Hand-over note after the visit to a spare-parts distributor

They are building a tote store with narrow aisles and need a tote shuttle: a rail vehicle that runs along one rack level, fetches a tote from the shelf on either side, carries it and stores it again. With similar stores we expect 300 a year. It should sit in the middle of the market on price.

- Totes: 600 x 400 mm, straight-walled, at least 150 mm high, up to 50 kg. The long side lies across the aisle, one tote deep. They may stand 10 mm off the slot's middle.
- Rails: running surfaces with centres 722 mm apart, guide flanges 800 mm apart and 25 mm high. A hole in the flange, 16 mm up, marks each slot.
- Shelves: 82 to 88 mm above the running surfaces. A stored tote's near end stands 425 mm from the aisle's middle, with 110 mm free behind the tote and 80 mm between neighbours.
- Room: 1,200 mm long and 340 mm high at most. The level-change lift allows 90 kg empty.
- Travel: 4 m/s and 2 m/s² with a full tote. Rails get dusty.
- Fetching or storing: 5 s at most.
- Supply: 48 V on board, 1.5 kW rated. Charging points give 52.5 V and 24 A.
- Safety: a stop button on the vehicle that still works if one contact fails. No travel while a tote or the handling gear stands out.
- Visitors see it: smooth, closed, orange covers.
- Service: a wheel or the travel drive's wearing parts must be changed without taking the frame apart.
- Dry, heated hall, 18 to 25 °C, carton dust.

The maker is a medium-sized machine builder. It has machining, sheet metal, welding, plastics forming and moulding, finishing and an electrical shop, with outside suppliers for castings, extrusions, gears, springs, circuit boards and drives.

# The design

**What 50 kg asks of rails and shelves**

I allow 80 kg for the empty shuttle, so 130 kg moves. At 2 m/s² that takes 130 × 2 = 260 N, or 22 N·m on a wheel of 86 mm radius. An even wheel load is 130 × 9.81 / 4 = 319 N.

Dragging a tote with friction of 0.3 takes 490 × 0.3 = 147 N. The tray must lie above the highest shelf, so I set it at 89 mm, with 12.5° ramps at both sides that start below the lowest shelf. If the whole weight hangs on a ramp, the pull is 490 × tan(12.5° + 16.7°) = 274 N.

**Hooking the tote instead of squeezing it**

Two arms could clamp the tote's long sides. At the same friction they would need 274 / (2 × 0.3) = 457 N of squeeze, plus an axis to apply it. I use fingers that swing down behind the tote. Each turns about an axis along the arm, so the tote's pull runs along the pivot and does not turn the finger back. A 22 mm gearmotor of 0.4 N·m is then enough: the finger's own weight asks for about 0.03.

Lowered, a finger lies 193 to 203 mm above the rails. A 150 mm tote on the lowest shelf reaches 232 mm, so it is caught.

**Reaching 760 mm from a body 755 mm wide**

The trailing fingers' pushing faces stand 332 mm from the middle. With 760 mm of stroke they leave the tote at 428 mm. A single slide would have to be longer than the aisle allows, so each arm has two stages of 380 mm on two-way ball slides 690 mm long. Each slide keeps 310 mm of overlap.

A pinion at the middle would run off a 688 mm rack after 344 mm. Under each arm I therefore run a double-sided T10 belt between pulleys 600 mm apart. It meshes with an acetal rack on the middle stage and still has over 200 mm of supported mesh at full stroke. Two opposed belts round idlers on the middle stage pull the inner stage twice as far.

**One motor for both arms, under the tray**

Two motors could skew a tote if one lagged, so one shaft drives both arms. Between belly pan and tray there are 62 mm, which takes a 60 mm servo. A right-angle reducer with a hollow output sits directly on the 17 mm shaft and needs no further belt.

- Force: 1.27 N·m × 12 × 0.88 = 13.4 N·m, on a 38.2 mm radius 350 N at the two racks together.
- Need: twice 147 N, about 325 N with the slides' friction. Speeding the tote up at 1 m/s² adds twice 50 N, and the ramp asks for twice 274 N, about 550 N before that friction, for a moment, which the motor's peak of 1,050 N covers.
- Jam: a safety coupling on each side releases at 20 N·m. That is 524 N in one rack and 262 N on one finger.

If the tote sits 17 mm aside on the tray, this force acts about 80 mm from the pivot. The finger, 10 x 9.53 mm stainless 420, then sees about 262 × 70 / 140 = 131 MPa at its root. Its shaft sees about 220 MPa, so it is 42CrMo4. In the 3 mm arm plate I estimate up to 165 MPa beside the finger block, against a yield of 193.

**Travel: one driven axle**

An 80 mm servo does not fit under the tray, so it lies crosswise in one end housing. It gives 3.2 × 5 × 0.94 = 15 N·m rated and 45 peak at the axle. A launch needs 22 N·m for 2 s. At 3,000 rpm the speed is 10 × 0.54 = 5.4 m/s.

Driving half the weight at 2 m/s² needs friction of 2 / (9.81 × 0.5) = 0.41; four driven wheels would need 0.20. They would also need a second driveline past the arms, or a second motor. I drew one driven axle: at a friction of 0.33 on dusty rails it gives 1.6 m/s², and a little less in the direction that takes weight off the driven axle. An encoder on an undriven wheel measures the way without drive slip, and sensors read the flange holes.

Dusty rails are what the buyer has, so before release the control end's axle must be driven too, with a smaller motor at each end to stay within 1.5 kW. The electrics now fill that axle's line and must be moved, the encoder needs another undriven wheel, and the added mass must be checked against the lift's 90 kg.

Each wheel stub runs in two 6005 bearings, 36 mm between centres, with the wheel's middle 27 mm outside the outer one. That bearing carries 319 × 63 / 36 = 558 N. Beside the belt the inner one carries more, 22 / 0.033 × 71 / 36 = 1,315 N before preload, which is still light against its rating of about 11 kN. Guide rollers measure 798 mm across, which leaves 1 mm to each flange.

**A frame of flat plates**

At 300 a year, castings would tie money up in patterns. Bulkheads, side plates and members are laser-cut 6061, with milled seats and dowelled joints. Two bars of 19 x 44 mm join the housings. Under the payload alone, each sees 245 × 724 / 4 = 44 N·m, about 9 MPa at its cross holes. Its end has to hold two M8 bolts and a dowel.

Wheels are turned. With 1,200 tyres and as many roller treads a year, moulds for these pay, and the tread is moulded straight onto the metal.

**Orange covers at this volume**

Folded sheet cannot make the curved fenders, and an injection tool of this size would not pay. The shells are vacuum-formed ABS, 3 mm on average. Both ends share one tool, with a plinth added for the controls. All walls lean so that they leave the tool.

**Supply and cables**

A launch at 4 m/s takes 260 × 4 = 1,040 W, about 27 A at 80 % efficiency. The 48 V, 12 Ah pack gives 60 A and refills at 24 A in half an hour at best. Its charging shoes stay dead until the shuttle stands at a charger.

Power and signals cross under the tray in separate 48 x 28 mm ducts, which let a plug through; only the arm motor's encoder cable runs on the power side. A flat cable follows each arm round a sheave, held taut by a spring. Cables that cross the drive shaft lie on a folded hood above it.

**Building it and getting back in**

The centre frame is built first, with the arm drive and long belts. Both housings are built aside and set on the beams' dowels. Electrics, tray, wheels and arms follow, and the shells come last, tilted 5° over the wheels.

A wheel comes off sideways through its arch after its clamp bush is loosened. A new travel belt passes through an 8 mm gap in the shaft line and an open notch in the motor plate. The upper shell screws hide behind the arm, which has no brake and is pushed aside by hand.

**Check against the brief**

- Totes: met. The guide strips open to 455 mm, 27 mm a side. Nesting totes with a narrow foot would slide aside and miss a finger.
- Rails: met, with wheels at 722 mm and rollers 798 mm across. Shelves: not shown yet. Unloaded, the tray lies 1 mm and the racks 7.8 mm over the highest shelf. Tyre flattening and wear, frame sag and slide droop must be worked out, and the tray or the arms raised if they use up these gaps.
- Slot: met. A stroke of 757 mm leaves the tote at 425 mm. Behind it the arm reaches 1,131 mm in overrun, with 1,135 free. Beside it the gear takes 62 mm; a neighbour 10 mm off its place leaves 70. The 8 mm between must cover skew and stopping error, to be tested.
- Size: met, 1,058 of 1,200 mm long and 306 of 340 mm high with a finger in mid-swing.
- Mass: 80 kg estimated, to be weighed.
- 4 m/s: met by the drive. 2 m/s²: torque met, grip on clean rails to be tested; missed on dusty rails, at 1.6 or a little less.
- Handling time: at 1 m/s², 1.74 + 0.3 + 1.74 = 3.8 s; to be tested.
- 48 V and 1.5 kW: met, with 1,416 W of motors, and travel and arms do not run together. Charging: the shoes take 60 V and 40 A; the pack's maker must confirm 24 A, twice its capacity an hour.
- Stop button: met, two channels into a safety relay. Travel lock: met, a light beam along each side of the tray bars travel.
- Covers: met on both housings and beside the tray, where the low side covers would show as bare stainless steel between the orange ends and are therefore powder-coated orange. Wheel and travel belt service: met; wheel bearings come out sideways in their housings. The arms' long belts are slower, because cables must be drawn back first.
- Climate: met only if the racks are fitted at 20 to 23 °C. A rack's last screw hole, 500 mm from its round dowel hole, gives 0.25 mm either way, under 6 K of acetal against aluminium, so cold transport needs care too. Dust: not met yet. The wheel and roller bearings are listed without seals and must become 6005-2RS and 6001-2RS, and the ball slides need wipers.
- Price: not costed; this must be done before release, at 300 a year.
- Also to be tested: the arm plate in a jam, and the run-out of the treads, which are not turned after moulding.

design.py (build123d, millimetres) builds the pieces and their assembly, and ends with product, the parts list, where each made piece names the folder of its shop programs. Its other words: bodies: what moves as one, the first standing still; joins: how the copies of a body hold; joints: a tree, each at 0 in the pose drawn; couples: gears, screws, belts and cables; rolls: how it runs on the floor; springs: their two ends; cables: drawn only; order: each copy with the way it comes from, and how far; show: about six seconds of the product at work; along: threaded on before the wire is fixed; carries: the load of its use; yearly: how many are made in a year; spec: the ratings, loads, sizes and flows of such a product; drives: what moves each axis; tools: tool points with their payload; tolerances: datums, sizes and fits that matter, by piece. Part 1 of 4:

FILE: design.py
"""Two-way, single-deep tote shuttle: two wheel housings, a tray between them, and two telescopic arms with fingers.

x runs across the aisle, y along it. The control housing lies at +y, the drive housing at -y.
Pieces of a housing or an arm are drawn for +y; a half turn about z gives the other end.
"""
import functools
import math

from build123d import *


X, Y, Z = Vector(1, 0, 0), Vector(0, 1, 0), Vector(0, 0, 1)
SIDES = (1, -1)

# Running gear
AXLE_Y, WHEEL_R, RIM_R = 362, 86, 70
WHEEL_X, WHEEL_W, WHEEL_TURN = 345, 32, 20  # inner face, width, angle of the first window
WEB_Z, BUSH_Z, SPOKE_Z, HUB_Z = 8, 12, 24, 29  # from the wheel's inner face
HUB_R, DISH_R, LIP_R = 24, 58, 65
SPOKES, SPOKE_W, WINDOW_R = 6, 14, (30, 54)
BUSH_D, BUSH_L, WHEEL_SEAT = 31, 13, 17
WHEEL_PILOT = 24  # the wheel centres here, and stops on the stub's collar
WHEEL_BEARING = (25, 47, 12)  # 6005
HOUSING_D, HOUSING_FLANGE, HOUSING_PCD = 58, (82, 8), 71
HOUSING_X, INNER_BEARING_X, OUTER_BEARING_X = 287, 292, 328
STUB_X, TAIL_X, SPIGOT_X, COLLAR_D, SHAFT_D, SPIGOT_D = 288, 195, 274, 30, 20, 8
COUPLING, AXLE_KEY, SHAFT_GAP = (42, 65), (6, 22), 8  # with a coupling slid back, the travel belt passes through the gap
COUPLING_X = TAIL_X - SHAFT_GAP / 2
AXLE_KEY_X = (172, 210, 263)  # drive shaft, stub at the coupling, stub at the pulley
ROLLER_X, ROLLER_Y, ROLLER_D, ROLLER_Z, ROLLER_H, ROLLER_HUB_D = 371, 501, 56, 3, 20, 42
ROLLER_BEARING, ROLLER_BEARING_Z = (12, 28, 8), 5  # 6001
TYRE_EDGE, ROLLER_EDGE = 2, 2.5
LUG_T, LUG_R, LUG_BOLT_Y = 6.35, 14.5, (455, 490)

# Travel drive: 1 kW servo, 5 : 1 planetary reducer, 1 : 1 belt HTD 8M
MOTOR_Y, MOTOR_PLATE_X, TRAVEL_PULLEY_X = 450, 228, AXLE_KEY_X[2]
TRAVEL_UNIT = dict(size=80, pilot=70, pilot_l=9, pcd=90, bolt=6, shaft=20, reach=50, gear=105, motor=170, motor_pilot=70, motor_pcd=90, motor_bolt=5, motor_shaft=19)
TRAVEL_PULLEY = dict(teeth=26, pitch=8, d=64.8, width=30, groove=(5.2, 3.4), hub=(32, 10))
TRAVEL_RATIO, MOTOR_PLATE_TOP, AXLE_NOTCH = 5, 137, 34
REDUCER_TURN, REDUCER_SLOT = 22.5, 4  # the reducer is turned so that its screws lie clear of the belt
JACK_ANGLE, JACK_R, JACK_L = 45, 58, 25  # the jack screw pushes the reducer's pilot along the slots
GUARD_Y, GUARD_W, GUARD_SCREW_Y = (321, 492), 93.5, (331, 440)  # the belt guard reaches from the motor plate to the side plate
FLAP_Y, FLAP_DROP = (340, 397), 28  # its flap hangs before the axle's notch
HOOD_X, HOOD_W, HOOD_HEM = (-284, 223), 52, 74  # the axle hood covers shaft and couplings, and carries every cable that crosses them
HOOD_POST, HOOD_POST_X, HOOD_POST_PITCH = (4, 80), (-274, 100), 36  # thread and height of its posts
SADDLE, SADDLE_WALL, SADDLE_HOLE = (26, 16, 6), 2, 4.8  # a cable saddle's opening: width, height and length
SADDLE_X, CROSS_SADDLE = (-258, -76, 40), (-235, -372)  # three lie along the hood, and one across it

# Frame
BASE_Z, FLOOR_T, FLOOR_X, FLOOR_Y = 33, 4.76, 338, (259, 509)
SIDE_X, SIDE_T, SIDE_TOP, SIDE_END = 335, 12.7, 146, 504  # outer face of the wheel side plates
SIDE_MID, MOTOR_PLATE_MID = SIDE_X - SIDE_T / 2, MOTOR_PLATE_X + SIDE_T / 2
SIDE_SCREW_Z, FLOOR_SCREW_Y, FLOOR_SCREW_X = (48, 82, 132), (305, 418), (-200, -70, 70, 200)
SIDE_DOWEL_Z = (65, 110)
BODY_X, SKIN_T, TRAY_T = 376, 1.52, 1.9  # outer face of the side covers; sheet of the covers and of the tray
COVER_Y, COVER_Z, COVER_LIP = 271, (24, 78.5), 22
COVER_SCREW_Y, COVER_SCREW_Z, SLIT_W, SLIT_Z = 176, (31, 69.5), 1.6, 69
BEAM_W, BEAM_H, BEAM_TOP, BEAM_BOLT_Z, BEAM_DOWEL_Z = 19.05, 44.45, 75, (40, 60), 50
DOWEL_FLOAT = 2  # a bulkhead takes one beam's dowel in a hole and the other's in a slot, so the frame may be 1 wider or narrower
BEAM_X = BODY_X - SKIN_T - BEAM_W / 2
TRAY_Z, TRAY_FLAT, RAMP = 89, 338, 12.5  # for straight-walled totes 600 x 400, on shelves that lie 1 to 7 below the tray
STRIP_Y, STRIP_W, STRIP_H, STRIP_X, STRIP_KNEE, STRIP_TIP = 217, 12.7, 22.225, 345, 306, 2
STRIP_SCREW_X = (-296, -150, 0, 150, 296)
MEMBER_T, MEMBER_FACE, MEMBER_Z, MEMBER_SCREW_Z, MEMBER_DOWEL_Z = 9.53, 229, 25, (42, 63), 52.5
MEMBER_Y, MEMBER_WINDOW_X = (MEMBER_FACE - MEMBER_T / 2, 0, MEMBER_T / 2 - MEMBER_FACE), 205
PAN_T, PAN_X, PAN_SCREW_X = 1.9, 350, (-260, 0, 260)
PAN_NOTCH = (270, 226)  # its corners are cut back to this x and y, 4.7 clear of the long belts' pulleys
DUCT_X, DUCT_Z, DUCT = 130, 53, (48, 28)  # cable ways through members and bulkheads, power at +x and signals at -x; a plug passes beside the leads that lie there
BYPASS_X = 60  # the power cable passes behind the arm motor

# Arms: arm plate, slide, middle plate, slide, bulkhead
ARM_Y, ARM_T, ARM_X, ARM_Z, ARM_FLANGE = 230, 3.04, 344, (115, 248), 31
NOTCH_X, NOTCH_Z, NOTCH_R, FLANGE_NOTCH = 331.5, 191.5, 2, 13
SLIDE_L, SLIDE_W, SLIDE_H, SLIDE_PITCH = 690, 22, 11, 80
SLIDE_Z, LOW_SLIDE_Z, STROKE = 172, 107, 380  # each stage runs STROKE to either side: the trailing fingers leave a tote 50 clear of the body
SLIDER_X = [SLIDE_PITCH * k for k in range(-4, 5)]
CHANNEL_X = [x + SLIDE_PITCH / 2 for x in SLIDER_X[:-1]]
MIDDLE_T, MIDDLE_Z, MIDDLE_END = 7.94, (99, 183.5), 329
BULKHEAD_T, BULKHEAD_TOP, BULKHEAD_NECK = 7.94, 215, 325
ARM_BACK = ARM_Y + ARM_T
MIDDLE_Y = ARM_BACK + SLIDE_H
MIDDLE_MID, MIDDLE_BACK = MIDDLE_Y + MIDDLE_T / 2, MIDDLE_Y + MIDDLE_T
BULKHEAD_Y = MIDDLE_BACK + SLIDE_H
BULKHEAD_MID, BULKHEAD_BACK = BULKHEAD_Y + BULKHEAD_T / 2, BULKHEAD_Y + BULKHEAD_T
# Doubling belts, open, 10 AT3 with steel cords, cut to 405 and 390 teeth; as drawn each is stretched by 2, to 170 N. Side of their clamps, height, place of the clamp on the bulkhead
DOUBLERS, DOUBLER_PITCH = [(1, 147, 228), (-1, 129, 183)], 3
CLAMP_X, CLAMP_PITCH, CLAMP_SIZE, CLAMP_T, DOUBLER_T = 250, (21, 15), (42, 21), 4.76, 1.9  # a clamp holds 14 teeth, 450 N
# The upper belt's clamp rides on a slide, which a screw draws toward a block and two others then lock; it tensions both belts
TENSION_T, TENSION_TAIL, TENSION_THREAD, TAKE_UP, LOCK_PITCH, TENSION_GAP, TENSION_BLOCK_L = 9.53, 24, 19, 10, 13, 8, 10
TENSION_END = CLAMP_SIZE[0] / 2 + TENSION_TAIL
LOCK_X, TENSION_BLOCK_X = TENSION_END - TENSION_TAIL / 2, TENSION_END + TENSION_GAP + TENSION_BLOCK_L / 2  # from the clamp's middle
IDLER_X, IDLER_H, IDLER_PIN_L = 335, 14, 30
FORK_X, FORK_W = (323.5, 343), IDLER_H + 0.5  # each idler's pin is held at both ends, in a fork whose back clears the flanges by 1.5
DOUBLER_R = MIDDLE_MID - ARM_BACK - CLAMP_T - DOUBLER_T / 2
BUFFERS, DOG_X, BUFFER_D, BUFFER_STUD = [(1, 164), (-1, 176)], 300, 10, (5, 7)  # side and height
OVERRUN = 12  # the driver's position limit lies at the stroke, and stops the arms from full speed before the buffers meet
BUFFER_X = STROKE + OVERRUN + BUFFER_D - DOG_X
HOME_Z, HOME_THREAD, SLIDE_DOWEL_X = 138, (8, 1), 240

# Finger cable: flat, for continuous flexing, 6 x 0.08 mm2, 10 g/m. A spring holds it taut, on edge, round a flanged sheave of 25 thicknesses: its longest run sags 1.3, and touches nothing
FLAT_T, FLAT_W, SHEAVE_X, SHEAVE_D, SHEAVE_H, SHEAVE_RIM = 0.9, 5.4, 312, 23, 8.8, 2.5
LEAD_Z, LEAD_R = MIDDLE_Z[1] + SHEAVE_H / 2, (SHEAVE_D + FLAT_T) / 2
LEAD_GAP = MIDDLE_MID - ARM_BACK - LEAD_R  # from each run to the arm plate or the bulkhead
ANCHOR_X, CLIP_L, CLIP_T, CLIP_SCREWS = -100, 20, 7.5, [(-5.5, 7.3), (5.5, 7.3)]
GRIP_L, POST_D, LEAD_HOLE_X, LEAD_HOLE_D = 12, 3, -165, 20
CABLE_SPRING = dict(wire=0.6, outer=5, active_coils=30, free_length=26, fitted_length=38)  # pulls with 6 N
POST_X = ANCHOR_X - GRIP_L - CABLE_SPRING["fitted_length"] - POST_D / 2

# Arm drive: 400 W servo, 12 : 1 right-angle planetary reducer on the cross shaft, double-sided belts T10, racks
SHAFT_X, SHAFT_Z, CROSS_D, CROSS_SEAT, CROSS_END, CROSS_KEY = 300, 56, 17, 14, 254, (5, 20)
SPLIT_Y, SPLIT_GAP = 118, 2  # the cross shaft is split on each side of the reducer, for a safety coupling; the arms are lined up in its clamp hubs
SAFETY_TORQUE, SAFETY_BODY = 20, (50, 28)  # N m, half of the drive's peak: a jam puts 525 N into one rack at most, and 262 N on its finger
ARM_RATIO, UNIT_PITCH, IDLER_SLOT = 12, 56, 8
ARM_UNIT = dict(size=60, wide=66, pilot=40, pcd=52, bolt=5, gear=110, motor=100, motor_pilot=50, motor_pcd=70, motor_bolt=4, motor_shaft=14)
ARM_UNIT_Y = -(MEMBER_T + ARM_UNIT["wide"]) / 2
RACK_PULLEY = dict(teeth=24, pitch=10, d=74.55, width=14, groove=(5.8, 2.7), hub=(34, 10))
RACK_T, RACK_H, RACK_TEETH, RACK_SCREW_Z, RACK_DOWEL_X, RACK_GAP, RACK_BEVEL = 12.7, 15.875, 68, 105, 220, (5.5, 3.7, 2.6), 5
LONG_BELT_W, LONG_BELT_T, BELT_TOOTH = 12, 2, (5.3, 3.5, 2.5)
RACK_Y, RACK_Z = MIDDLE_Y - RACK_T / 2, SHAFT_Z + RACK_PULLEY["d"] / 2 + LONG_BELT_T + 0.5  # the racks pass 6.8 over the tray's level
CROSS_SHOULDER = RACK_Y - RACK_PULLEY["width"] / 2
CROSS_KEYS = [(CROSS_SEAT, 242), (CROSS_D, ARM_UNIT_Y), (CROSS_SEAT, -242)]  # diameter of the shaft, and y
SUPPORT_X, SUPPORT_W, SUPPORT_H, SUPPORT_Z = 255, 19.05, 22.225, 72
SUPPORT_SCREW_X, SUPPORT_SCREW_Z, SUPPORT_DOWEL_X = (-240, -75, 75, 240), 79, 200
RACK_FLOAT, SUPPORT_FLOAT = 0.5, 1  # acetal grows more than its plate: a rack takes one dowel in a hole and one in a slot, a support both in slots

# Fingers
PIVOT_Y, PIVOT_Z, FINGER_TOP = 247, 209, 305
FINGER_T, FINGER_W, FINGER_OFFSET, FINGER_TAIL, FINGER_HUB_R = 9.53, 10, 11, 12, 10
BLOCK_X, BLOCK_L, BLOCK_Z, BLOCK_SCREW_Z = 320, 22, (-14, 29), (-2, 20)  # heights from the pivot
BLOCK_W, BLOCK_BORE, FINGER_BUSH = 2 * (PIVOT_Y - ARM_BACK), 14, (20, 1, 7)  # each bush's flange, its thickness, and the bush's length
FINGER_PLAY = 0.3  # the journal is so much longer than block and flanges, and the finger is drawn against its shoulder
JOURNAL_D, JOURNAL_L = 12, BLOCK_L + 2 * FINGER_BUSH[1] + FINGER_PLAY
FINGER_X = BLOCK_X + JOURNAL_L / 2
FINGER_SENSORS, FINGER_SENSOR_D = [(-9.5, 14.5), (9.5, -10)], 4  # y and z from the pivot: one sees the raised finger, the other the lowered finger's tail
FINGER_SENSOR_PROUD = 0.5  # each is glued in so far proud of the block, and stays behind the bush's flange
FINGER_SENSOR_X = BLOCK_X - BLOCK_L / 2 + FINGER_SENSOR_PROUD
MOUNT_L, MOUNT_T, MOUNT_FOOT, MOUNT_SCREW_Z, GEARMOTOR_PCD = 15, 3, -8, (15, 24), 17
GEARMOTOR_X, GEARMOTOR_D, GEARMOTOR_L = BLOCK_X - BLOCK_L / 2 - MOUNT_L, 22, 62
FINGER_SEAT, FINGER_HEAD, MOTOR_SEAT = (10, 8.5), (16, 10), (4.2, 9.5)  # diameters and lengths; the seat is shorter than the thinnest finger
FINGER_SHAFT_X = FINGER_X - JOURNAL_L - FINGER_HEAD[1]
DRIVE_PIN, DRIVE_PIN_Z, DRIVE_SLOT = (1.5, 8), 7, (1.6, 5.5)  # a spring pin across the gearmotor's shaft floats in a slot of the head, and passes on torque only
FINGER_WASHER, FINGER_THREAD = (4.3, 13, 3), (4, 8)
LOOM_CLIP_X, LOOM_D = (-200, 20, 110, 200), 5.3  # clips behind the arm plate hold each finger's three leads above the cable sheave's way
LOOM_MOTOR_Y, LOOM_SENSOR = -1.1, (1.2, 1)  # where the leads lie in a clip: y of the gearmotor's, y and z of a sensor's

# Shells: vacuum formed, 3 thick on average and 1.9 where they are drawn most
SHELL_T, SHELL_HEM, RIM_ROUND, ARCH_R, FLARE = 3, 36, 6, 89, 4.5
SHELL_END, SHELL_INNER, INNER_LEAN, TAB_Z, BROW_Z, TAB_X = 517, 261, 5, (123, 150), 219, 355
END_LEAN, SIDE_DRAFT = 2.6, 0.047  # the end wall leans so that it leaves the mould
SENSOR_NOTCH = (286, 183, 293)  # y below and above that height
TRIM_START, TRIM_R = SHELL_INNER - 12, 4
#     y    crown  field's edge  its foot  ridge     scoop     crease    shoulder
BONNET = [
    (245, (272, 185, 271, 203, 263, 270, 260, 292, 237, 355, 236, 370, 226)),
    (275, (273, 182, 272, 200, 264, 268, 261, 290, 237, 348, 235, 369, 224)),
    (310, (272, 179, 271, 197, 263, 266, 260, 288, 234, 342, 232, 368, 220)),
    (345, (269, 175, 268, 192, 260, 265, 258, 286, 229, 335, 227, 366, 215)),
    (380, (261, 171, 260, 187, 253, 264, 251, 283, 222, 326, 220, 363, 208)),
    (415, (247, 166, 246, 181, 240, 262, 237, 278, 214, 311, 210, 358, 199)),
    (450, (226, 160, 225, 174, 221, 259, 217, 271, 203, 293, 198, 352, 188)),
    (485, (196, 154, 195, 167, 194, 255, 191, 265, 187, 279, 185, 346, 176)),
    (520, (158, 150, 158, 162, 158, 250, 158, 260, 158, 272, 158, 341, 158)),
]
BLENDS = [(0.08, 0.33), (0.33, 0.12), (0.15, 0.3), (0.4, 0.4), (0.2, 0.25), (0.25, 0.4)]  # share of each side that a corner's blend takes
PLINTH_Y, PLINTH_Z, PLINTH, CONTROL_PITCH = 347, 277, (176, 52), 50
CONTROL_HOLE = 22.3  # panel cut-out to IEC 60947-5-1
PANEL_X, PANEL_Z, PANEL_LAP, PANEL_R = 334, (-18, 117), 11, 6  # heights from the shell's hem
RECESS, RECESS_Z, RECESS_DEEP = (440, 90), 48, 5
VENT_X, VENT_PITCH, VENT_ROWS = 211, (4, 7), 11  # staggered columns of holes, from each end of the recess inward
VENT_SIZES, VENT_BAND = (3.2, 2.6, 2, 1.5), 5  # they shrink toward the middle, five columns to a drill
POCKET, POCKET_DEEP = [(264, 10), (321, -3), (321, 94), (264, 72)], 3
BLOCK_WIDE, BROW_BLOCK_X, BROW_SCREW_Z, FOOT_BLOCK_X, FOOT_SCREW_Y = 20, 190, 205, 252, 502
SHELL_SWING = (100, 220, 5)  # y and z of the line about which a shell tilts off its wheels, and the angle

# Sensors and boards
SENSOR_X, SENSOR_Z, SENSOR_PITCH, SENSOR_PLATE_T = 346, (167, 200), 25.4, 1.9
SENSOR_SCREW_X, SENSOR_SCREW_Z, LEAD_CLIP_X, LEAD_LIFT = 310, (166, 202), 295, 8
MARK_X, MARK_Y, MARK_PITCH, MARK_H = -287, 498, 18, 24
MARK_EYE = 36  # so far behind its screws the mark sensor looks out, past the roller, at the holes in the rail's guide flange
LOAD_X, LOAD_Z, LOAD_SLOT, SENSOR_T = -30, 44, (36, 11), 11  # the load sensor's whole window looks up through the tray, from 25 below the tote
ENCODER_X, ENCODER_PITCH, BRACKET_W, BRACKET_FOOT, BRACKET_T = 252, 26, 40, 26, 0.46
ENCODER_FLOAT = 1  # the encoder takes its height from the stub: its screws sit in upright slots, and are locked once the housing carries its electrics
BOARD_T, BOARD_Z, FINGER_BOARD, FINGER_BOARD_LIFT = 1.6, 221, (110, 42), 6
SENSOR_BOARD_Z, SENSOR_BOARD, SENSOR_BOARD_LIFT, BOARD_MARGIN = 186, (140, 50), 8, 4.5
FINGER_BOARD_X, FINGER_PLUGS = -115, {"bus": (20, -15), "right": (49, 0), "left": (-49, 0)}  # on the board
SENSOR_PLUGS = {"upper right": (50, 17), "lower right": (50, -17), "upper left": (-50, 17), "lower left": (-50, -17), "home": (-30, -17), "mark": (30, -17), "arm": (-26, 17), "bus": (26, 17)}

# Electrics: middle x and y, length, width, height and number of sockets
RAIL_X, RAIL_Y, RAIL_SCREW_X = (-235, 270), 322, (-130, -85, 130, 215)  # top-hat rail 35 x 7.5 to EN 60715
ON_RAIL = {"Radio": (-205, RAIL_Y, 50, 86, 70, 2), "PLC": (-50, RAIL_Y, 110, 86, 68, 12), "Safety relay": (20, RAIL_Y, 22.5, 86, 90, 6), "Converter": (62, RAIL_Y, 52.5, 86, 62, 4),
           "Control fuse holder": (104, RAIL_Y, 17.5, 86, 70, 2), "Bus terminals": (174, RAIL_Y, 40, 86, 50, 4), "Contactor": (219, RAIL_Y, 45, 86, 80, 4), "Fuse holder": (255, RAIL_Y, 17.5, 86, 70, 2)}
ON_FLOOR = {"Battery": (0, 438, 350, 110, 105, 4), "Travel driver": (-175, -440, 160, 90, 45, 6), "Arm driver": (10, -308, 130, 66, 38, 4), "Brake resistor": (-238, -305, 90, 40, 22, 2),
            "Charge fuse holder": (233, 408, 50, 40, 28, 2), "Charge contactor": (233, 462, 50, 50, 60, 4)}
EAR, EAR_T, SOCKET, SOCKET_H = 14, 3, (16, 14), 6  # every lead ends in a keyed plug, which is no larger than this socket
COLLECTOR_AT, COLLECTOR_PITCH = (290, 440), 70

# Fasteners
PITCH = {2: 0.4, 3: 0.5, 4: 0.7, 5: 0.8, 6: 1, 8: 1.25}
TAP_DRILL = {2: 1.6, 3: 2.5, 4: 3.3, 5: 4.2, 6: 5, 8: 6.8}
CLEAR = {2: 2.4, 3: 3.4, 4: 4.5, 5: 5.5, 6: 6.6, 8: 9}
CAP_HEAD = {3: 5.5, 4: 7, 5: 8.5, 6: 10, 8: 13}
BUTTON_HEAD = {3: 5.7, 4: 7.6, 5: 9.5, 6: 10.5, 8: 14}
HEX_KEY = {2: 1.3, 3: 2, 4: 2.5, 5: 3, 6: 4, 8: 5}
WASHER = {4: (4.3, 9, 0.8), 6: (6.4, 12, 1.6), 8: (8.4, 16, 1.6)}
INSERT = (5, 8)
DOWEL_D, DOWEL_L = 5, 16
DOWEL_PRESS, DOWEL_SLIP = DOWEL_D - 0.02, DOWEL_D + 0.02  # reamed

UP, DOWN = (Align.CENTER, Align.CENTER, Align.MIN), (Align.CENTER, Align.CENTER, Align.MAX)


# ---------------------------------------------------------------- features that many pieces share

def aim(x, y, z, way=Z, across=None):
    """A place whose z points along way: out of a hole, or from a screw's tip to its head."""
    return Plane((x, y, z), x_dir=across, z_dir=way).location


def circle_of(pcd, count=4, start=45):
    return [(pcd / 2 * math.cos(a), pcd / 2 * math.sin(a)) for a in (math.radians(start + 360 * k / count) for k in range(count))]


def grid_of(wide, high):
    return [(u * wide / 2, v * high / 2) for u in SIDES for v in SIDES]


def mirrored(half):
    """An outline from its half at +x."""
    return [*half, *((-x, y) for x, y in half[::-1])]


def outline(points, mode=Mode.ADD):
    """A polygon, wound so that its face looks up."""
    turn = sum(a[0] * b[1] - a[1] * b[0] for a, b in zip(points, [*points[1:], points[0]]))
    return Polygon(*(points if turn > 0 else points[::-1]), align=None, mode=mode)


def holes(places, d, depth):
    with Locations(*places):
        Cylinder(d / 2, depth, align=DOWN, mode=Mode.SUBTRACT)


def tapped(places, d, depth, through=False):
    holes(places, d, depth)
    if not through:
        holes(places, TAP_DRILL[d], depth + 2 * PITCH[d])


def countersunk(places, d, depth):
    """For ISO 10642 heads."""
    holes(places, CLEAR[d], depth)
    with Locations(*places):
        Cone(CLEAR[d] / 2, 1.12 * d, 1.12 * d - CLEAR[d] / 2, align=DOWN, mode=Mode.SUBTRACT)


def counterbored(places, d, depth, head_depth):
    """For ISO 4762 heads."""
    holes(places, CLEAR[d], depth)
    holes(places, CAP_HEAD[d] + 1, head_depth)


def dowel_sockets(places, d=DOWEL_SLIP):
    """Blind and reamed, for half of a dowel."""
    depth, r, web = DOWEL_L / 2 + 2, DOWEL_D / 2 - 0.1, 0.2
    holes(places, d, depth)
    with Locations(*places), Locations((0, 0, -depth)):
        Cone(web, r, 0.6 * (r - web), align=DOWN, mode=Mode.SUBTRACT)  # the drill's point


def turned(profile):
    """A body of revolution about z, from its points (radius, z)."""
    with BuildPart() as body:
        with BuildSketch(Plane.XZ):
            outline(profile)
        revolve(axis=Axis.Z)
    return body.part


def steps(start, *stages, edge=0.5):
    """A shaft's outside from z = start: each stage is (diameter, z of its end). Every outer corner that stands out by more than 2 * edge has a lead-in chamfer."""
    points = []
    for k, (d, end) in enumerate(stages):
        before, after = stages[k - 1][0] if k else 0, stages[k + 1][0] if k + 1 < len(stages) else 0
        points += [(d / 2 - edge, start), (d / 2, start + edge)] if d - before > 4 * edge > 0 else [(d / 2, start)]
        points += [(d / 2, end - edge), (d / 2 - edge, end)] if d - after > 4 * edge > 0 else [(d / 2, end)]
        start = end
    return points


def shaft(outside):
    return turned([(0, outside[0][1]), *outside, (0, outside[-1][1])])


def ring(bore, outside, length, start=0):
    return turned([(bore / 2, start), (outside / 2, start), (outside / 2, start + length), (bore / 2, start + length)])


def key_shape(size, shaft_d, z, high):
    """A parallel key to DIN 6885 A, or its seat, at +x of a shaft along z."""
    with BuildPart() as key:
        with BuildSketch(Plane.YZ.offset(shaft_d / 2 - size[0] / 2 - 0.5)):
            with Locations((0, z)):
                SlotOverall(size[1], size[0], rotation=90)
        extrude(amount=high)
    return key.part


def keyed_bore(d, key, length):
    """Bore and keyway to DIN 6885 through a hub along z."""
    Cylinder(d / 2, 2 * length, mode=Mode.SUBTRACT)
    Box(d / 2 + key / 2 - 0.2, key, 2 * length, align=(Align.MIN, Align.CENTER, Align.CENTER), mode=Mode.SUBTRACT)


# ---------------------------------------------------------------- shells

def along(rows, y):
    """Each column of rows at y, on a smooth curve through them."""
    k = max(0, min(len(rows) - 2, sum(r[0] <= y for r in rows) - 1))
    a, b, c, d = (rows[max(0, min(len(rows) - 1, k + i))] for i in (-1, 0, 1, 2))
    h = c[0] - b[0]
    t = (y - b[0]) / h
    return [(1 + 2 * t) * (1 - t) ** 2 * q + t * t * (3 - 2 * t) * r + h * t * (1 - t) * ((1 - t) * (r - p) / (c[0] - a[0]) - t * (s - q) / (d[0] - b[0]))
            for p, q, r, s in zip(a[1], b[1], c[1], d[1])]


@functools.cache
def skin_line(y):
    """The shell's outside at y, from the middle of the bonnet to below the hem: points, each with its way along the section."""
    crown, *row = along(BONNET, y)
    side_x, side_z = row[-2:]
    corners = [Vector(0, y, crown), *(Vector(x, y, z) for x, z in zip(row[::2], row[1::2])), Vector(side_x + 22 * SIDE_DRAFT, y, side_z - 22)]
    poles = [corners[0], (corners[0] + corners[1]) / 2]
    for a, b, c, (back, on) in zip(corners, corners[1:], corners[2:], BLENDS):
        poles += [b + (a - b) * back, b, b + (c - b) * on]
    for k in range(12):
        z = side_z - 20 + (SHELL_HEM - side_z) * (k / 11) ** 1.4
        from_arch = math.hypot(y - AXLE_Y, max(z - WHEEL_R, 0)) - ARCH_R
        poles.append(Vector(side_x + SIDE_DRAFT * (side_z - z) + FLARE / (1 + math.exp((from_arch - 10) / 4)), y, z))
    poles = [Vector(-poles[1].X, y, poles[1].Z), *poles, poles[-1] * 2 - poles[-2]]
    return [((a + b * 4 + c) / 6, c - a) for a, b, c in zip(poles, poles[1:], poles[2:])]


def skin_spot(k, y):
    """Point k of the section at y, and the normal there."""
    low = math.floor(y)
    (p, way), (q, _) = skin_line(low)[k], skin_line(low + 1)[k]
    return p + (q - p) * (y - low), way.cross(q - p).normalized()


INNER_WALL = Plane((0, SHELL_INNER, TAB_Z[0]), z_dir=(-Y).rotate(Axis.X, -INNER_LEAN))
END_WALL = Plane((0, SHELL_END, SHELL_HEM), x_dir=-X, z_dir=Y.rotate(Axis.X, END_LEAN))


@functools.cache
def bonnet(wall):
    """The shell as a solid, less wall all round: one loft from end to end, and a rounded rim toward each of its two flat walls."""

    def rim_start(k, flat):
        y = flat.origin.Y
        for _ in range(12):
            p, n = skin_spot(k, y)
            y -= ((p - n * RIM_ROUND - flat.origin).dot(flat.z_dir) + RIM_ROUND) / flat.z_dir.Y
        return y

    def section(spots, toward=Z, turn=0):
        half = [p - n * RIM_ROUND + (n * (1 - turn) + toward * turn).normalized() * (RIM_ROUND - wall) for p, n in spots]
        points = [Vector(-p.X, p.Y, p.Z) for p in half[:0:-1]] + half
        return Wire([Edge.make_spline(points, parameters=list(range(len(points)))), Edge.make_line(points[-1], points[0])])

    spans = [(rim_start(k, INNER_WALL), rim_start(k, END_WALL)) for k in range(len(skin_line(AXLE_Y)))]
    rows = [[skin_spot(k, a + (b - a) * i / 20) for k, (a, b) in enumerate(spans)] for i in range(21)]
    faces = Shell.make_loft([section(row) for row in rows]).faces()
    for row, flat in ((rows[0], INNER_WALL), (rows[-1], END_WALL)):
        rim = [section(row, flat.z_dir, turn) for turn in (0, 0.28, 0.5, 0.72, 1)]
        faces += [*Shell.make_loft(rim).faces(), Face(rim[-1])]
    return Solid(Shell(faces))


def plinth(wall):
    """The oval plinth that carries the controls, less wall all round."""
    draft, high = math.radians(30), 24
    grow = 2 * (high * math.tan(draft) - wall / math.cos(draft))
    with BuildPart() as body:
        with BuildSketch(Plane.XY.offset(PLINTH_Z - high)):
            with Locations((0, PLINTH_Y)):
                SlotOverall(PLINTH[0] + grow, PLINTH[1] + grow)
        extrude(amount=high - wall, taper=math.degrees(draft))
        fillet(body.edges().group_by(Axis.Z)[-1], RIM_ROUND - wall)
    return body.part


def sensor_notch():
    low_y, step_z, high_y = SENSOR_NOTCH
    with BuildSketch() as notch:
        outline([(TRIM_START, TAB_Z[1]), (low_y, TAB_Z[1]), (low_y, step_z - 4), (high_y, step_z + 4), (high_y, BROW_Z), (TRIM_START, BROW_Z)])
        fillet(notch.vertices().filter_by(lambda v: v.X > TRIM_START + 1), TRIM_R)
    return notch.sketch


def end_window():  # behind the end panel, in x and z
    top = SHELL_HEM + PANEL_Z[1] - PANEL_LAP
    with BuildSketch() as window:
        RectangleRounded(2 * (PANEL_X - PANEL_LAP), 2 * top, TRIM_R)
    return window.sketch


def side_trim():
    """What is trimmed from each side wall, in y and z: wheel arch, and the notch for the rack sensors."""
    with BuildSketch() as trim:
        with Locations((AXLE_Y, WHEEL_R)):
            Circle(ARCH_R)
        outline([(TRIM_START, 0), (AXLE_Y, 0), (AXLE_Y, TAB_Z[0]), (TRIM_START, TAB_Z[0])])
        add(sensor_notch())
    return trim.sketch


@functools.cache
def make_drive_shell():
    with BuildPart() as shell:
        add(bonnet(0))
        split(bisect_by=Plane.XY.offset(SHELL_HEM))
        add(bonnet(SHELL_T), mode=Mode.SUBTRACT)
        extrude(Plane.YZ * side_trim(), amount=400, both=True, mode=Mode.SUBTRACT)
        with Locations((0, SHELL_INNER, 0)):  # the inner wall is open behind the arm
            Box(2 * TAB_X, 30, 2 * BROW_Z, mode=Mode.SUBTRACT)
        extrude(Plane.XZ.offset(-SHELL_END) * end_window(), amount=15, both=True, mode=Mode.SUBTRACT)
    return shell.part


def make_control_shell():
    with BuildPart() as shell:
        add(make_drive_shell())
        add(plinth(0) - bonnet(SHELL_T / 2))
        add(plinth(SHELL_T), mode=Mode.SUBTRACT)
        holes([aim(k * CONTROL_PITCH, PLINTH_Y, PLINTH_Z) for k in (-1, 0, 1)], CONTROL_HOLE, 2 * SHELL_T)
    return shell.part


def panel_hollows(wall):
    """The long recess and the two pockets of the end panel, grown by wall. The panel's back is z = 0."""
    with BuildPart() as hollows:
        with BuildSketch(Plane.XY.offset(SHELL_T - wall)):
            with Locations((0, RECESS_Z)):
                RectangleRounded(*RECESS, 10)
            if wall:
                offset(amount=wall * math.tan(math.radians(22.5)))
        extrude(amount=-RECESS_DEEP, taper=45)
        for side in SIDES:
            with BuildSketch(Plane.XY.offset(SHELL_T - wall)) as pocket:
                outline([(side * x, y) for x, y in POCKET])
                fillet(pocket.vertices(), 9)
                if wall:
                    offset(amount=wall * math.tan(math.radians(15)))
            extrude(amount=-POCKET_DEEP, taper=60)
    return hollows.part


VENT_COLUMNS = [(VENT_X - k * VENT_PITCH[0], VENT_SIZES[k // VENT_BAND], VENT_ROWS - k % 2) for k in range(VENT_BAND * len(VENT_SIZES))]  # x, diameter, holes


def make_end_panel():
    with BuildPart() as panel:
        with BuildSketch() as face:
            outline(mirrored([(PANEL_X, z) for z in PANEL_Z]))
            fillet(face.vertices().group_by(Axis.Y)[-1], PANEL_R)
        extrude(amount=SHELL_T)
        add(panel_hollows(SHELL_T))
        add(panel_hollows(0), mode=Mode.SUBTRACT)
        with BuildSketch():
            for x, d, count in VENT_COLUMNS:
                with Locations((0, RECESS_Z)), GridLocations(2 * x, VENT_PITCH[1], 2, count):
                    Circle(d / 2)
        extrude(amount=-2 * RECESS_DEEP, mode=Mode.SUBTRACT)
    return panel.part


def brow_block_outline():
    wall_y = lambda z: SHELL_INNER + SHELL_T / math.cos(math.radians(INNER_LEAN)) + (z - TAB_Z[0]) * math.tan(math.radians(INNER_LEAN))
    low, knee, top, back = BROW_SCREW_Z - 9, BROW_Z - 1, BROW_Z + 26, BULKHEAD_BACK + 16
    return [(BULKHEAD_BACK, low), (back, low), (back, top), (wall_y(top), top), (wall_y(knee), knee), (BULKHEAD_BACK, BULKHEAD_TOP - 2)]


def make_brow_block():  # bonded behind the shell's brow
    with BuildPart() as block:
        with BuildSketch(Plane.YZ):
            outline(brow_block_outline())
        extrude(amount=BLOCK_WIDE / 2, both=True)
        holes([aim(0, BULKHEAD_BACK, BROW_SCREW_Z, -Y)], INSERT[0] + 1, 16)
    return block.part


def make_foot_block():  # bonded behind the end panel
    wall_y = lambda z: SHELL_END - (z - SHELL_HEM) * math.tan(math.radians(END_LEAN))
    front, top = FOOT_SCREW_Y - 7, BASE_Z + 26
    with BuildPart() as block:
        with BuildSketch(Plane.YZ):
            outline([(front, BASE_Z), (wall_y(BASE_Z), BASE_Z), (wall_y(top), top), (front, top)])
        extrude(amount=BLOCK_WIDE / 2, both=True)
        holes([aim(0, FOOT_SCREW_Y, BASE_Z, -Z)], INSERT[0] + 1, top - BASE_Z)
    return block.part


# ---------------------------------------------------------------- frame

def make_side_beam():
    with BuildPart() as beam:
        with Locations((0, 0, BEAM_TOP)):
            Box(BEAM_W, 2 * BULKHEAD_Y, BEAM_H, align=DOWN)
        tapped([aim(0, s * BULKHEAD_Y, z, Y * s) for s in SIDES for z in BEAM_BOLT_Z], 8, 19)
        dowel_sockets([aim(0, s * BULKHEAD_Y, BEAM_DOWEL_Z, Y * s) for s in SIDES], DOWEL_PRESS)
        counterbored([aim(BEAM_W / 2, y, z, X) for y in MEMBER_Y for z in MEMBER_SCREW_Z], 5, BEAM_W, 6)
        holes([aim(BEAM_W / 2, y, MEMBER_DOWEL_Z, X) for y in MEMBER_Y], DOWEL_PRESS, BEAM_W)
        tapped([aim(BEAM_W / 2, s * COVER_SCREW_Y, COVER_SCREW_Z[1], X) for s in SIDES], 3, 8)
    return beam.part


MEMBER_END, MEMBER_TOP = BEAM_X - BEAM_W / 2, TRAY_Z - TRAY_T


def member_face(spots):
    return [aim(x, MEMBER_T / 2, z, Y) for x, z in spots]


def member(ducts):
    """What the three members under the tray share."""
    with BuildPart() as plate:
        with BuildSketch(Plane.XZ):
            outline(mirrored([(MEMBER_END, MEMBER_Z), (MEMBER_END, BEAM_TOP), (MEMBER_END - 5, BEAM_TOP), (TRAY_FLAT - 2, MEMBER_TOP)]))
            with Locations(*[(s * MEMBER_WINDOW_X, DUCT_Z) for s in SIDES]):
                SlotOverall(70, DUCT[1] - 2, mode=Mode.SUBTRACT)
            with Locations(*[(x, DUCT_Z) for x in ducts]):
                SlotOverall(*DUCT, mode=Mode.SUBTRACT)
        extrude(amount=MEMBER_T / 2, both=True)
        tapped([aim(s * MEMBER_END, 0, z, X * s) for s in SIDES for z in MEMBER_SCREW_Z], 5, 13.5)
        dowel_sockets([aim(s * MEMBER_END, 0, MEMBER_DOWEL_Z, X * s) for s in SIDES])
        tapped([aim(x, 0, MEMBER_Z, -Z) for x in PAN_SCREW_X], 4, 9.5)
    return plate.part


def make_cross_member():
    with BuildPart() as plate:
        add(member([DUCT_X, -DUCT_X]))
        with BuildSketch(Plane.XZ):
            with Locations((-SHAFT_X, SHAFT_Z)):  # the idler slides here to tension the long belt
                SlotCenterToCenter(IDLER_SLOT, CLEAR[8])
            with Locations((0, DUCT_Z)):
                SlotOverall(140, DUCT[1] - 2)
        extrude(amount=MEMBER_T / 2, both=True, mode=Mode.SUBTRACT)
        holes(member_face([(SHAFT_X, SHAFT_Z)]), CROSS_D + 4, MEMBER_T)
        tapped(member_face((SHAFT_X + s * UNIT_PITCH / 2, SHAFT_Z) for s in SIDES), 6, MEMBER_T, through=True)
        tapped(member_face((x, SUPPORT_SCREW_Z) for x in SUPPORT_SCREW_X), 4, MEMBER_T, through=True)
        holes(member_face((s * SUPPORT_DOWEL_X, SUPPORT_SCREW_Z) for s in SIDES), DOWEL_PRESS, MEMBER_T)
        tapped([aim(x, 0, MEMBER_TOP) for x in STRIP_SCREW_X], 4, 9.5)
    return plate.part


ARM_PILOT_SEAT = ARM_UNIT["pilot"] + 0.1
ARM_REDUCER_SCREWS = [(SHAFT_X + u, SHAFT_Z + v) for u, v in circle_of(ARM_UNIT["pcd"])]
LOAD_SCREWS = [(LOAD_X + s * SENSOR_PITCH / 2, LOAD_Z + 3) for s in SIDES]


def make_middle_member():  # carries the arm drive and the load sensor
    with BuildPart() as plate:
        add(member([BYPASS_X, -DUCT_X]))
        holes(member_face([(SHAFT_X, SHAFT_Z)]), ARM_PILOT_SEAT, MEMBER_T)
        holes(member_face(ARM_REDUCER_SCREWS), CLEAR[5], MEMBER_T)
        holes(member_face(LOAD_SCREWS), CLEAR[3], MEMBER_T)
    return plate.part


SIDE_DOWELS = [(s * SIDE_MID, z) for s in SIDES for z in SIDE_DOWEL_Z]
SLIDE_DOWELS = [(s * SLIDE_DOWEL_X, LOW_SLIDE_Z - (SLIDE_W + DOWEL_D) / 2) for s in SIDES]  # the fixed slide rests on them


def make_bulkhead():
    """The fixed stage of the arm, and the inner wall of the housing. Its face toward the arm is y = 0."""
    ear, low = BODY_X - SKIN_T, COVER_Z[0] + 1
    through = lambda spots: [aim(x, 0, z, -Y) for x, z in spots]
    (_, slide_z, slide_x), (_, clamp_z, clamp_x) = DOUBLERS
    fixed = [(s * clamp_x + u, clamp_z + v) for s in SIDES for u, v in grid_of(*CLAMP_PITCH)]
    locks, blocks = ([(s * (slide_x + u), slide_z + t * LOCK_PITCH / 2) for s in SIDES for t in SIDES] for u in (LOCK_X, TENSION_BLOCK_X))
    with BuildPart() as wall:
        with BuildSketch(Plane.XZ):
            outline(mirrored([(FLOOR_X + 2, BASE_Z), (FLOOR_X + 2, low), (ear, low), (ear, BEAM_TOP), (WHEEL_X, BEAM_TOP), (WHEEL_X, TAB_Z[0]),
                              (SIDE_X + 3, SIDE_TOP), (BULKHEAD_NECK, SIDE_TOP), (BULKHEAD_NECK, BULKHEAD_TOP)]))
            with Locations(*locks):
                SlotCenterToCenter(TAKE_UP, CLEAR[4], mode=Mode.SUBTRACT)
            with Locations(*[(s * slide_x, slide_z) for s in SIDES]):  # the heads of the sliding clamp's screws run in here
                RectangleRounded(CLAMP_PITCH[0] + CAP_HEAD[3] + 2 + TAKE_UP, CLAMP_PITCH[1] + CAP_HEAD[3] + 2, 3, mode=Mode.SUBTRACT)
            with Locations(*[(s * DUCT_X, DUCT_Z) for s in SIDES]):
                SlotOverall(*DUCT, mode=Mode.SUBTRACT)
            with Locations((-BEAM_X, BEAM_DOWEL_Z)):
                SlotCenterToCenter(DOWEL_FLOAT, DOWEL_SLIP, mode=Mode.SUBTRACT)
            with Locations(*[(s * SHAFT_X, SHAFT_Z) for s in SIDES]):  # the long idler's bolt is held and drawn out through here
                SlotCenterToCenter(IDLER_SLOT, CAP_HEAD[8] + 1, mode=Mode.SUBTRACT)
        extrude(amount=-BULKHEAD_T)
        holes(through([(LEAD_HOLE_X, LEAD_Z)]), LEAD_HOLE_D, BULKHEAD_T)
        holes(through(SIDE_DOWELS + SLIDE_DOWELS), DOWEL_PRESS, BULKHEAD_T)
        holes(through([(BEAM_X, BEAM_DOWEL_Z)]), DOWEL_SLIP, BULKHEAD_T)
        holes(through((s * BEAM_X, z) for s in SIDES for z in BEAM_BOLT_Z), CLEAR[8], BULKHEAD_T)
        holes(through([*((x, LOW_SLIDE_Z) for x in CHANNEL_X), *blocks]), CLEAR[4], BULKHEAD_T)
        holes(through(fixed), CLEAR[3], BULKHEAD_T)
        countersunk(through([*((s * SIDE_MID, z) for s in SIDES for z in SIDE_SCREW_Z), *((-MOTOR_PLATE_MID, z) for z in SIDE_SCREW_Z[:2])]), 6, BULKHEAD_T)
        countersunk(through((s * BROW_BLOCK_X, BROW_SCREW_Z) for s in SIDES), 5, BULKHEAD_T)
        tapped(through((s * BUFFER_X, z) for s, z in BUFFERS), BUFFER_STUD[0], BULKHEAD_T, through=True)
        tapped(through((s * SENSOR_SCREW_X, z) for s in SIDES for z in SENSOR_SCREW_Z), 4, BULKHEAD_T, through=True)
        tapped(through([(POST_X, LEAD_Z), *((u, SENSOR_BOARD_Z + v) for u, v in board_holes(SENSOR_BOARD))]), 3, BULKHEAD_T, through=True)
        tapped(through([(0, HOME_Z)]), HOME_THREAD[0], BULKHEAD_T, through=True)
        tapped([aim(x, BULKHEAD_T / 2, BASE_Z, -Z) for x in FLOOR_SCREW_X], 4, 9)
        tapped([aim(s * ear, BULKHEAD_T / 2, z, X * s) for s in SIDES for z in COVER_SCREW_Z], 3, 8)
    return wall.part


REDUCER_SCREWS = [(MOTOR_Y + u, WHEEL_R + v) for u, v in circle_of(TRAVEL_UNIT["pcd"], start=45 + REDUCER_TURN)]


def make_side_plate():
    with BuildPart() as plate:
        with BuildSketch(Plane.YZ):
            outline([(BULKHEAD_BACK, BASE_Z), (SIDE_END, BASE_Z), (SIDE_END, SIDE_TOP - 12), (SIDE_END - 12, SIDE_TOP), (BULKHEAD_BACK, SIDE_TOP)])
            with Locations((AXLE_Y, WHEEL_R)):
                Circle(HOUSING_D / 2, mode=Mode.SUBTRACT)
        extrude(amount=SIDE_T / 2, both=True)
        chamfer(plate.edges().filter_by(GeomType.CIRCLE).filter_by(lambda e: abs(e.radius - HOUSING_D / 2) < 0.01), 0.4)
        holes([aim(SIDE_T / 2, AXLE_Y + u, WHEEL_R + v, X) for u, v in circle_of(HOUSING_PCD)], CLEAR[6], SIDE_T)
        holes([aim(SIDE_T / 2, y, z, X) for y, z in REDUCER_SCREWS], CLEAR[8], SIDE_T)  # a driver reaches the travel reducer's screws through these
        tapped([aim(0, BULKHEAD_BACK, z, -Y) for z in SIDE_SCREW_Z] + [aim(0, y, BASE_Z, -Z) for y in FLOOR_SCREW_Y + LUG_BOLT_Y], 6, 15)
        dowel_sockets([aim(0, BULKHEAD_BACK, z, -Y) for z in SIDE_DOWEL_Z])
    return plate.part


MOTOR_PLATE_SCREW_Y = (*FLOOR_SCREW_Y[:1], AXLE_Y + 33, MOTOR_Y)
JACK_WAY = (-Y).rotate(Axis.X, -JACK_ANGLE)


def jack(x, r):
    """A place on the jack screw's line, r from the reducer's axis."""
    return aim(*(Vector(x, MOTOR_Y, WHEEL_R) + JACK_WAY * r), JACK_WAY)


def make_motor_plate():  # the reducer slides in its slots to tension the travel belt, and a new belt passes through the axle's notch
    top, end, near, far = MOTOR_PLATE_TOP, MOTOR_Y + 53, AXLE_Y - AXLE_NOTCH / 2, AXLE_Y + AXLE_NOTCH / 2
    bevel_z = lambda y: WHEEL_R + (JACK_R - (y - MOTOR_Y) * JACK_WAY.Y) / JACK_WAY.Z
    with BuildPart() as plate:
        with BuildSketch(Plane.YZ):
            outline([(BULKHEAD_BACK, BASE_Z), (end - 14, BASE_Z), (end, BASE_Z + 28), (end, top), (GUARD_Y[0] - 3, top), (BULKHEAD_BACK + 25, 95), (BULKHEAD_BACK, 95)])
            outline([(near, WHEEL_R), (far, WHEEL_R), (far, bevel_z(far)), (MOTOR_Y, bevel_z(MOTOR_Y)), (near, bevel_z(MOTOR_Y))], Mode.SUBTRACT)
            with Locations((AXLE_Y, WHEEL_R)):
                Circle(AXLE_NOTCH / 2, mode=Mode.SUBTRACT)
            with Locations((MOTOR_Y, WHEEL_R)):
                SlotCenterToCenter(REDUCER_SLOT, TRAVEL_UNIT["pilot"] + 0.3, mode=Mode.SUBTRACT)
            with Locations(*REDUCER_SCREWS):
                SlotCenterToCenter(REDUCER_SLOT, CLEAR[6], mode=Mode.SUBTRACT)
        extrude(amount=SIDE_T / 2, both=True)
        tapped([jack(0, JACK_R)], 6, JACK_L, through=True)
        tapped([aim(0, BULKHEAD_BACK, z, -Y) for z in SIDE_SCREW_Z[:2]], 6, 15)
        tapped([aim(0, y, BASE_Z, -Z) for y in MOTOR_PLATE_SCREW_Y], 6, 12.5)
        tapped([aim(0, y, top) for y in GUARD_SCREW_Y], 4, 8)
    return plate.part


def ear_holes(name):
    x, y, length, width, *_ = ON_FLOOR[name]
    return [(x + u, y + v) for u, v in grid_of(length + EAR, width - EAR)]


def floor_plate(end):
    """What both floors share; end is 1 for the control housing and -1 for the drive housing. The upper face is z = 0."""
    notch_x, notch_y = SIDE_X - 19, LUG_BOLT_Y[0] - 18
    with BuildPart() as floor:
        with BuildSketch():
            outline(mirrored([(FLOOR_X, FLOOR_Y[0]), (FLOOR_X, notch_y), (notch_x, notch_y), (notch_x, FLOOR_Y[1])]))
        extrude(amount=-FLOOR_T)
        holes([(s * SIDE_MID, y) for s in SIDES for y in FLOOR_SCREW_Y] + [(end * MARK_X, MARK_Y)], CLEAR[6], FLOOR_T)
        holes([(x, BULKHEAD_MID) for x in FLOOR_SCREW_X], CLEAR[4], FLOOR_T)
        holes([(s * FOOT_BLOCK_X, FOOT_SCREW_Y) for s in SIDES], CLEAR[5], FLOOR_T)
        holes([(end * MARK_X + s * MARK_PITCH / 2, MARK_Y) for s in SIDES], CLEAR[3], FLOOR_T)
        tapped([(end * x, end * y) for name in ON_FLOOR for x, y in ear_holes(name) if y * end > 0], 4, FLOOR_T, through=True)
    return floor.part


BRACKET_SCREWS = [(BRACKET_FOOT - 8 - ENCODER_X, AXLE_Y + s * 12) for s in SIDES]

COLLECTOR_SCREWS = [(COLLECTOR_AT[0], COLLECTOR_AT[1] + s * COLLECTOR_PITCH / 2) for s in SIDES]


def make_control_floor():
    with BuildPart() as floor:
        add(floor_plate(1))
        tapped([(x, RAIL_Y) for x in RAIL_SCREW_X] + BRACKET_SCREWS, 4, FLOOR_T, through=True)
        holes(COLLECTOR_SCREWS, CLEAR[5], FLOOR_T)
        holes([COLLECTOR_AT], 16, FLOOR_T)
    return floor.part


HOOD_POSTS = [(x, s * HOOD_POST_PITCH / 2 - AXLE_Y) for x in HOOD_POST_X for s in SIDES]


def make_drive_floor():
    with BuildPart() as floor:
        add(floor_plate(-1))
        holes([(-MOTOR_PLATE_MID, y) for y in MOTOR_PLATE_SCREW_Y], CLEAR[6], FLOOR_T)
        tapped([(-x, -y) for x, y in HOOD_POSTS], HOOD_POST[0], FLOOR_T, through=True)
    return floor.part


PAN_SCREWS = [(x, y) for x in PAN_SCREW_X for y in MEMBER_Y]
STRIP_SCREWS = [(x, MEMBER_Y[0]) for x in STRIP_SCREW_X]


def make_belly_pan():
    with BuildPart() as pan:
        with BuildSketch() as face:
            Rectangle(2 * PAN_NOTCH[0], 2 * MEMBER_FACE + 3)
            Rectangle(2 * PAN_X, 2 * PAN_NOTCH[1])
            fillet(face.vertices(), 2)
            with Locations((SHAFT_X - ARM_UNIT["gear"] - ARM_UNIT["motor"] / 2, ARM_UNIT_Y)):  # air for the arm motor
                with GridLocations(12, 0, 9, 1):
                    SlotOverall(54, 6, rotation=90, mode=Mode.SUBTRACT)
        extrude(amount=-PAN_T)
        holes(PAN_SCREWS, CLEAR[4], PAN_T)
    return pan.part


def folded(points, thickness, plane):
    """The section of a bent sheet about its middle line, with an inner radius of one thickness."""
    with BuildSketch(plane) as section:
        with BuildLine():
            FilletPolyline(*points, radius=1.5 * thickness)
        trace(line_width=thickness)
    return section.sketch


TRAY_LINE = [(s * x, -TRAY_T / 2 - (x - TRAY_FLAT) * math.tan(math.radians(RAMP))) for s, x in ((-1, BODY_X), (-1, TRAY_FLAT), (1, TRAY_FLAT), (1, BODY_X))]


def load_slot():
    with BuildSketch() as slot:
        with Locations((LOAD_X, (MEMBER_T + SENSOR_T) / 2)):
            SlotOverall(*LOAD_SLOT)
    return slot.sketch


def make_tray():
    with BuildPart() as tray:
        extrude(folded(TRAY_LINE, TRAY_T, Plane.XZ), amount=STRIP_Y + STRIP_W, both=True)
        holes([(x, s * y) for s in SIDES for x, y in STRIP_SCREWS], CLEAR[4], TRAY_T)
        extrude(load_slot(), amount=-TRAY_T, mode=Mode.SUBTRACT)
    return tray.part


COVER_LINE = [(-SKIN_T / 2, COVER_Z[0]), (-SKIN_T / 2, COVER_Z[1] - SKIN_T / 2), (-COVER_LIP, COVER_Z[1] - SKIN_T / 2)]
COVER_SCREWS = [(s * y, z) for s in SIDES for y, z in [(COVER_SCREW_Y, COVER_SCREW_Z[1]), *((BULKHEAD_MID, z) for z in COVER_SCREW_Z)]]
SLIT_Y = STRIP_Y + STRIP_W + SLIT_W / 2  # a slit parts the cover's lip at each edge of the tray


def make_side_cover():
    with BuildPart() as cover:
        extrude(folded(COVER_LINE, SKIN_T, Plane.XZ), amount=COVER_Y, both=True)
        with Locations(*[(0, s * SLIT_Y, SLIT_Z) for s in SIDES]):
            Box(2 * COVER_LIP, SLIT_W, COVER_Z[1], align=UP, mode=Mode.SUBTRACT)
        holes([aim(0, y, z, X) for y, z in COVER_SCREWS], CLEAR[3], SKIN_T)
    return cover.part


STRIP_OUTLINE = mirrored([(STRIP_KNEE, 0), (STRIP_X, STRIP_W - STRIP_TIP), (STRIP_X, STRIP_W)])
STRIP_SINK = 6


def make_guide_strip():
    with BuildPart() as strip:
        with BuildSketch():
            outline(STRIP_OUTLINE)
        extrude(amount=STRIP_H)
        counterbored([(x, y - STRIP_Y, STRIP_H) for x, y in STRIP_SCREWS], 4, STRIP_H, STRIP_SINK)
    return strip.part


def make_sensor_plate():
    low, high, root, tip = SENSOR_Z[0] - 16, SENSOR_Z[1] + 16, SENSOR_SCREW_X - 8, SENSOR_X + 7
    with BuildPart() as plate:
        with BuildSketch(Plane.XZ) as face:
            outline([(root, low), (tip, low), (tip, high), (root, high)])
            fillet(face.vertices(), 2)
        extrude(amount=SENSOR_PLATE_T / 2, both=True)
        holes([aim(SENSOR_SCREW_X, SENSOR_PLATE_T / 2, z, Y) for z in SENSOR_SCREW_Z], CLEAR[4], SENSOR_PLATE_T)
        holes([aim(SENSOR_X + 3, SENSOR_PLATE_T / 2, z + s * SENSOR_PITCH / 2, Y) for z in SENSOR_Z for s in SIDES], CLEAR[3], SENSOR_PLATE_T)
    return plate.part


GUARD_TOP, GUARD_FOOT, GUARD_TAB = MOTOR_PLATE_TOP + SKIN_T / 2, BASE_Z + 1, SIDE_T + 7
GUARD_LINE = [(GUARD_Y[0], GUARD_FOOT), (GUARD_Y[0], GUARD_TOP), (GUARD_Y[1], GUARD_TOP), (GUARD_Y[1], GUARD_FOOT)]
GUARD_NOTCHES = [((GUARD_W / 2 + 1, y, GUARD_FOOT - 1), (GUARD_W / 2 - GUARD_TAB, y + s * 6, GUARD_TOP)) for y, s in zip(GUARD_Y, SIDES)]
FLAP_REACH = 2 * SKIN_T
FLAP_LINE = [(0, GUARD_TOP), (GUARD_W / 2 + FLAP_REACH, GUARD_TOP), (GUARD_W / 2 + FLAP_REACH, GUARD_TOP - FLAP_DROP)]
GUARD_SCREWS = [(GUARD_W / 2 - SIDE_T / 2, y, MOTOR_PLATE_TOP + SKIN_T) for y in GUARD_SCREW_Y]


def make_belt_guard():  # its tab lies on the motor plate, and its legs close the ends of the travel belt's bay
    with BuildPart() as guard:
        extrude(folded(GUARD_LINE, SKIN_T, Plane.YZ), amount=GUARD_W / 2, both=True)
        extrude(folded(FLAP_LINE, SKIN_T, Plane.XZ.offset(-FLAP_Y[0])), amount=FLAP_Y[1] - FLAP_Y[0], dir=Y)
        with Locations(*[(GUARD_W / 2, y, BASE_Z) for y in GUARD_Y]):
            Box(2 * GUARD_TAB, 12, GUARD_TOP, align=UP, mode=Mode.SUBTRACT)
        holes(GUARD_SCREWS, CLEAR[4], SKIN_T)
    return guard.part


HOOD_MID, HOOD_HALF, HOOD_TOP = sum(HOOD_X) / 2, (HOOD_X[1] - HOOD_X[0]) / 2, BASE_Z + HOOD_POST[1] + SKIN_T
HOOD_LINE = [(-HOOD_W / 2, HOOD_HEM), (-HOOD_W / 2, HOOD_TOP - SKIN_T / 2), (HOOD_W / 2, HOOD_TOP - SKIN_T / 2), (HOOD_W / 2, HOOD_HEM)]
SADDLE_SPOTS = [*((x, -AXLE_Y) for x in SADDLE_X), CROSS_SADDLE]
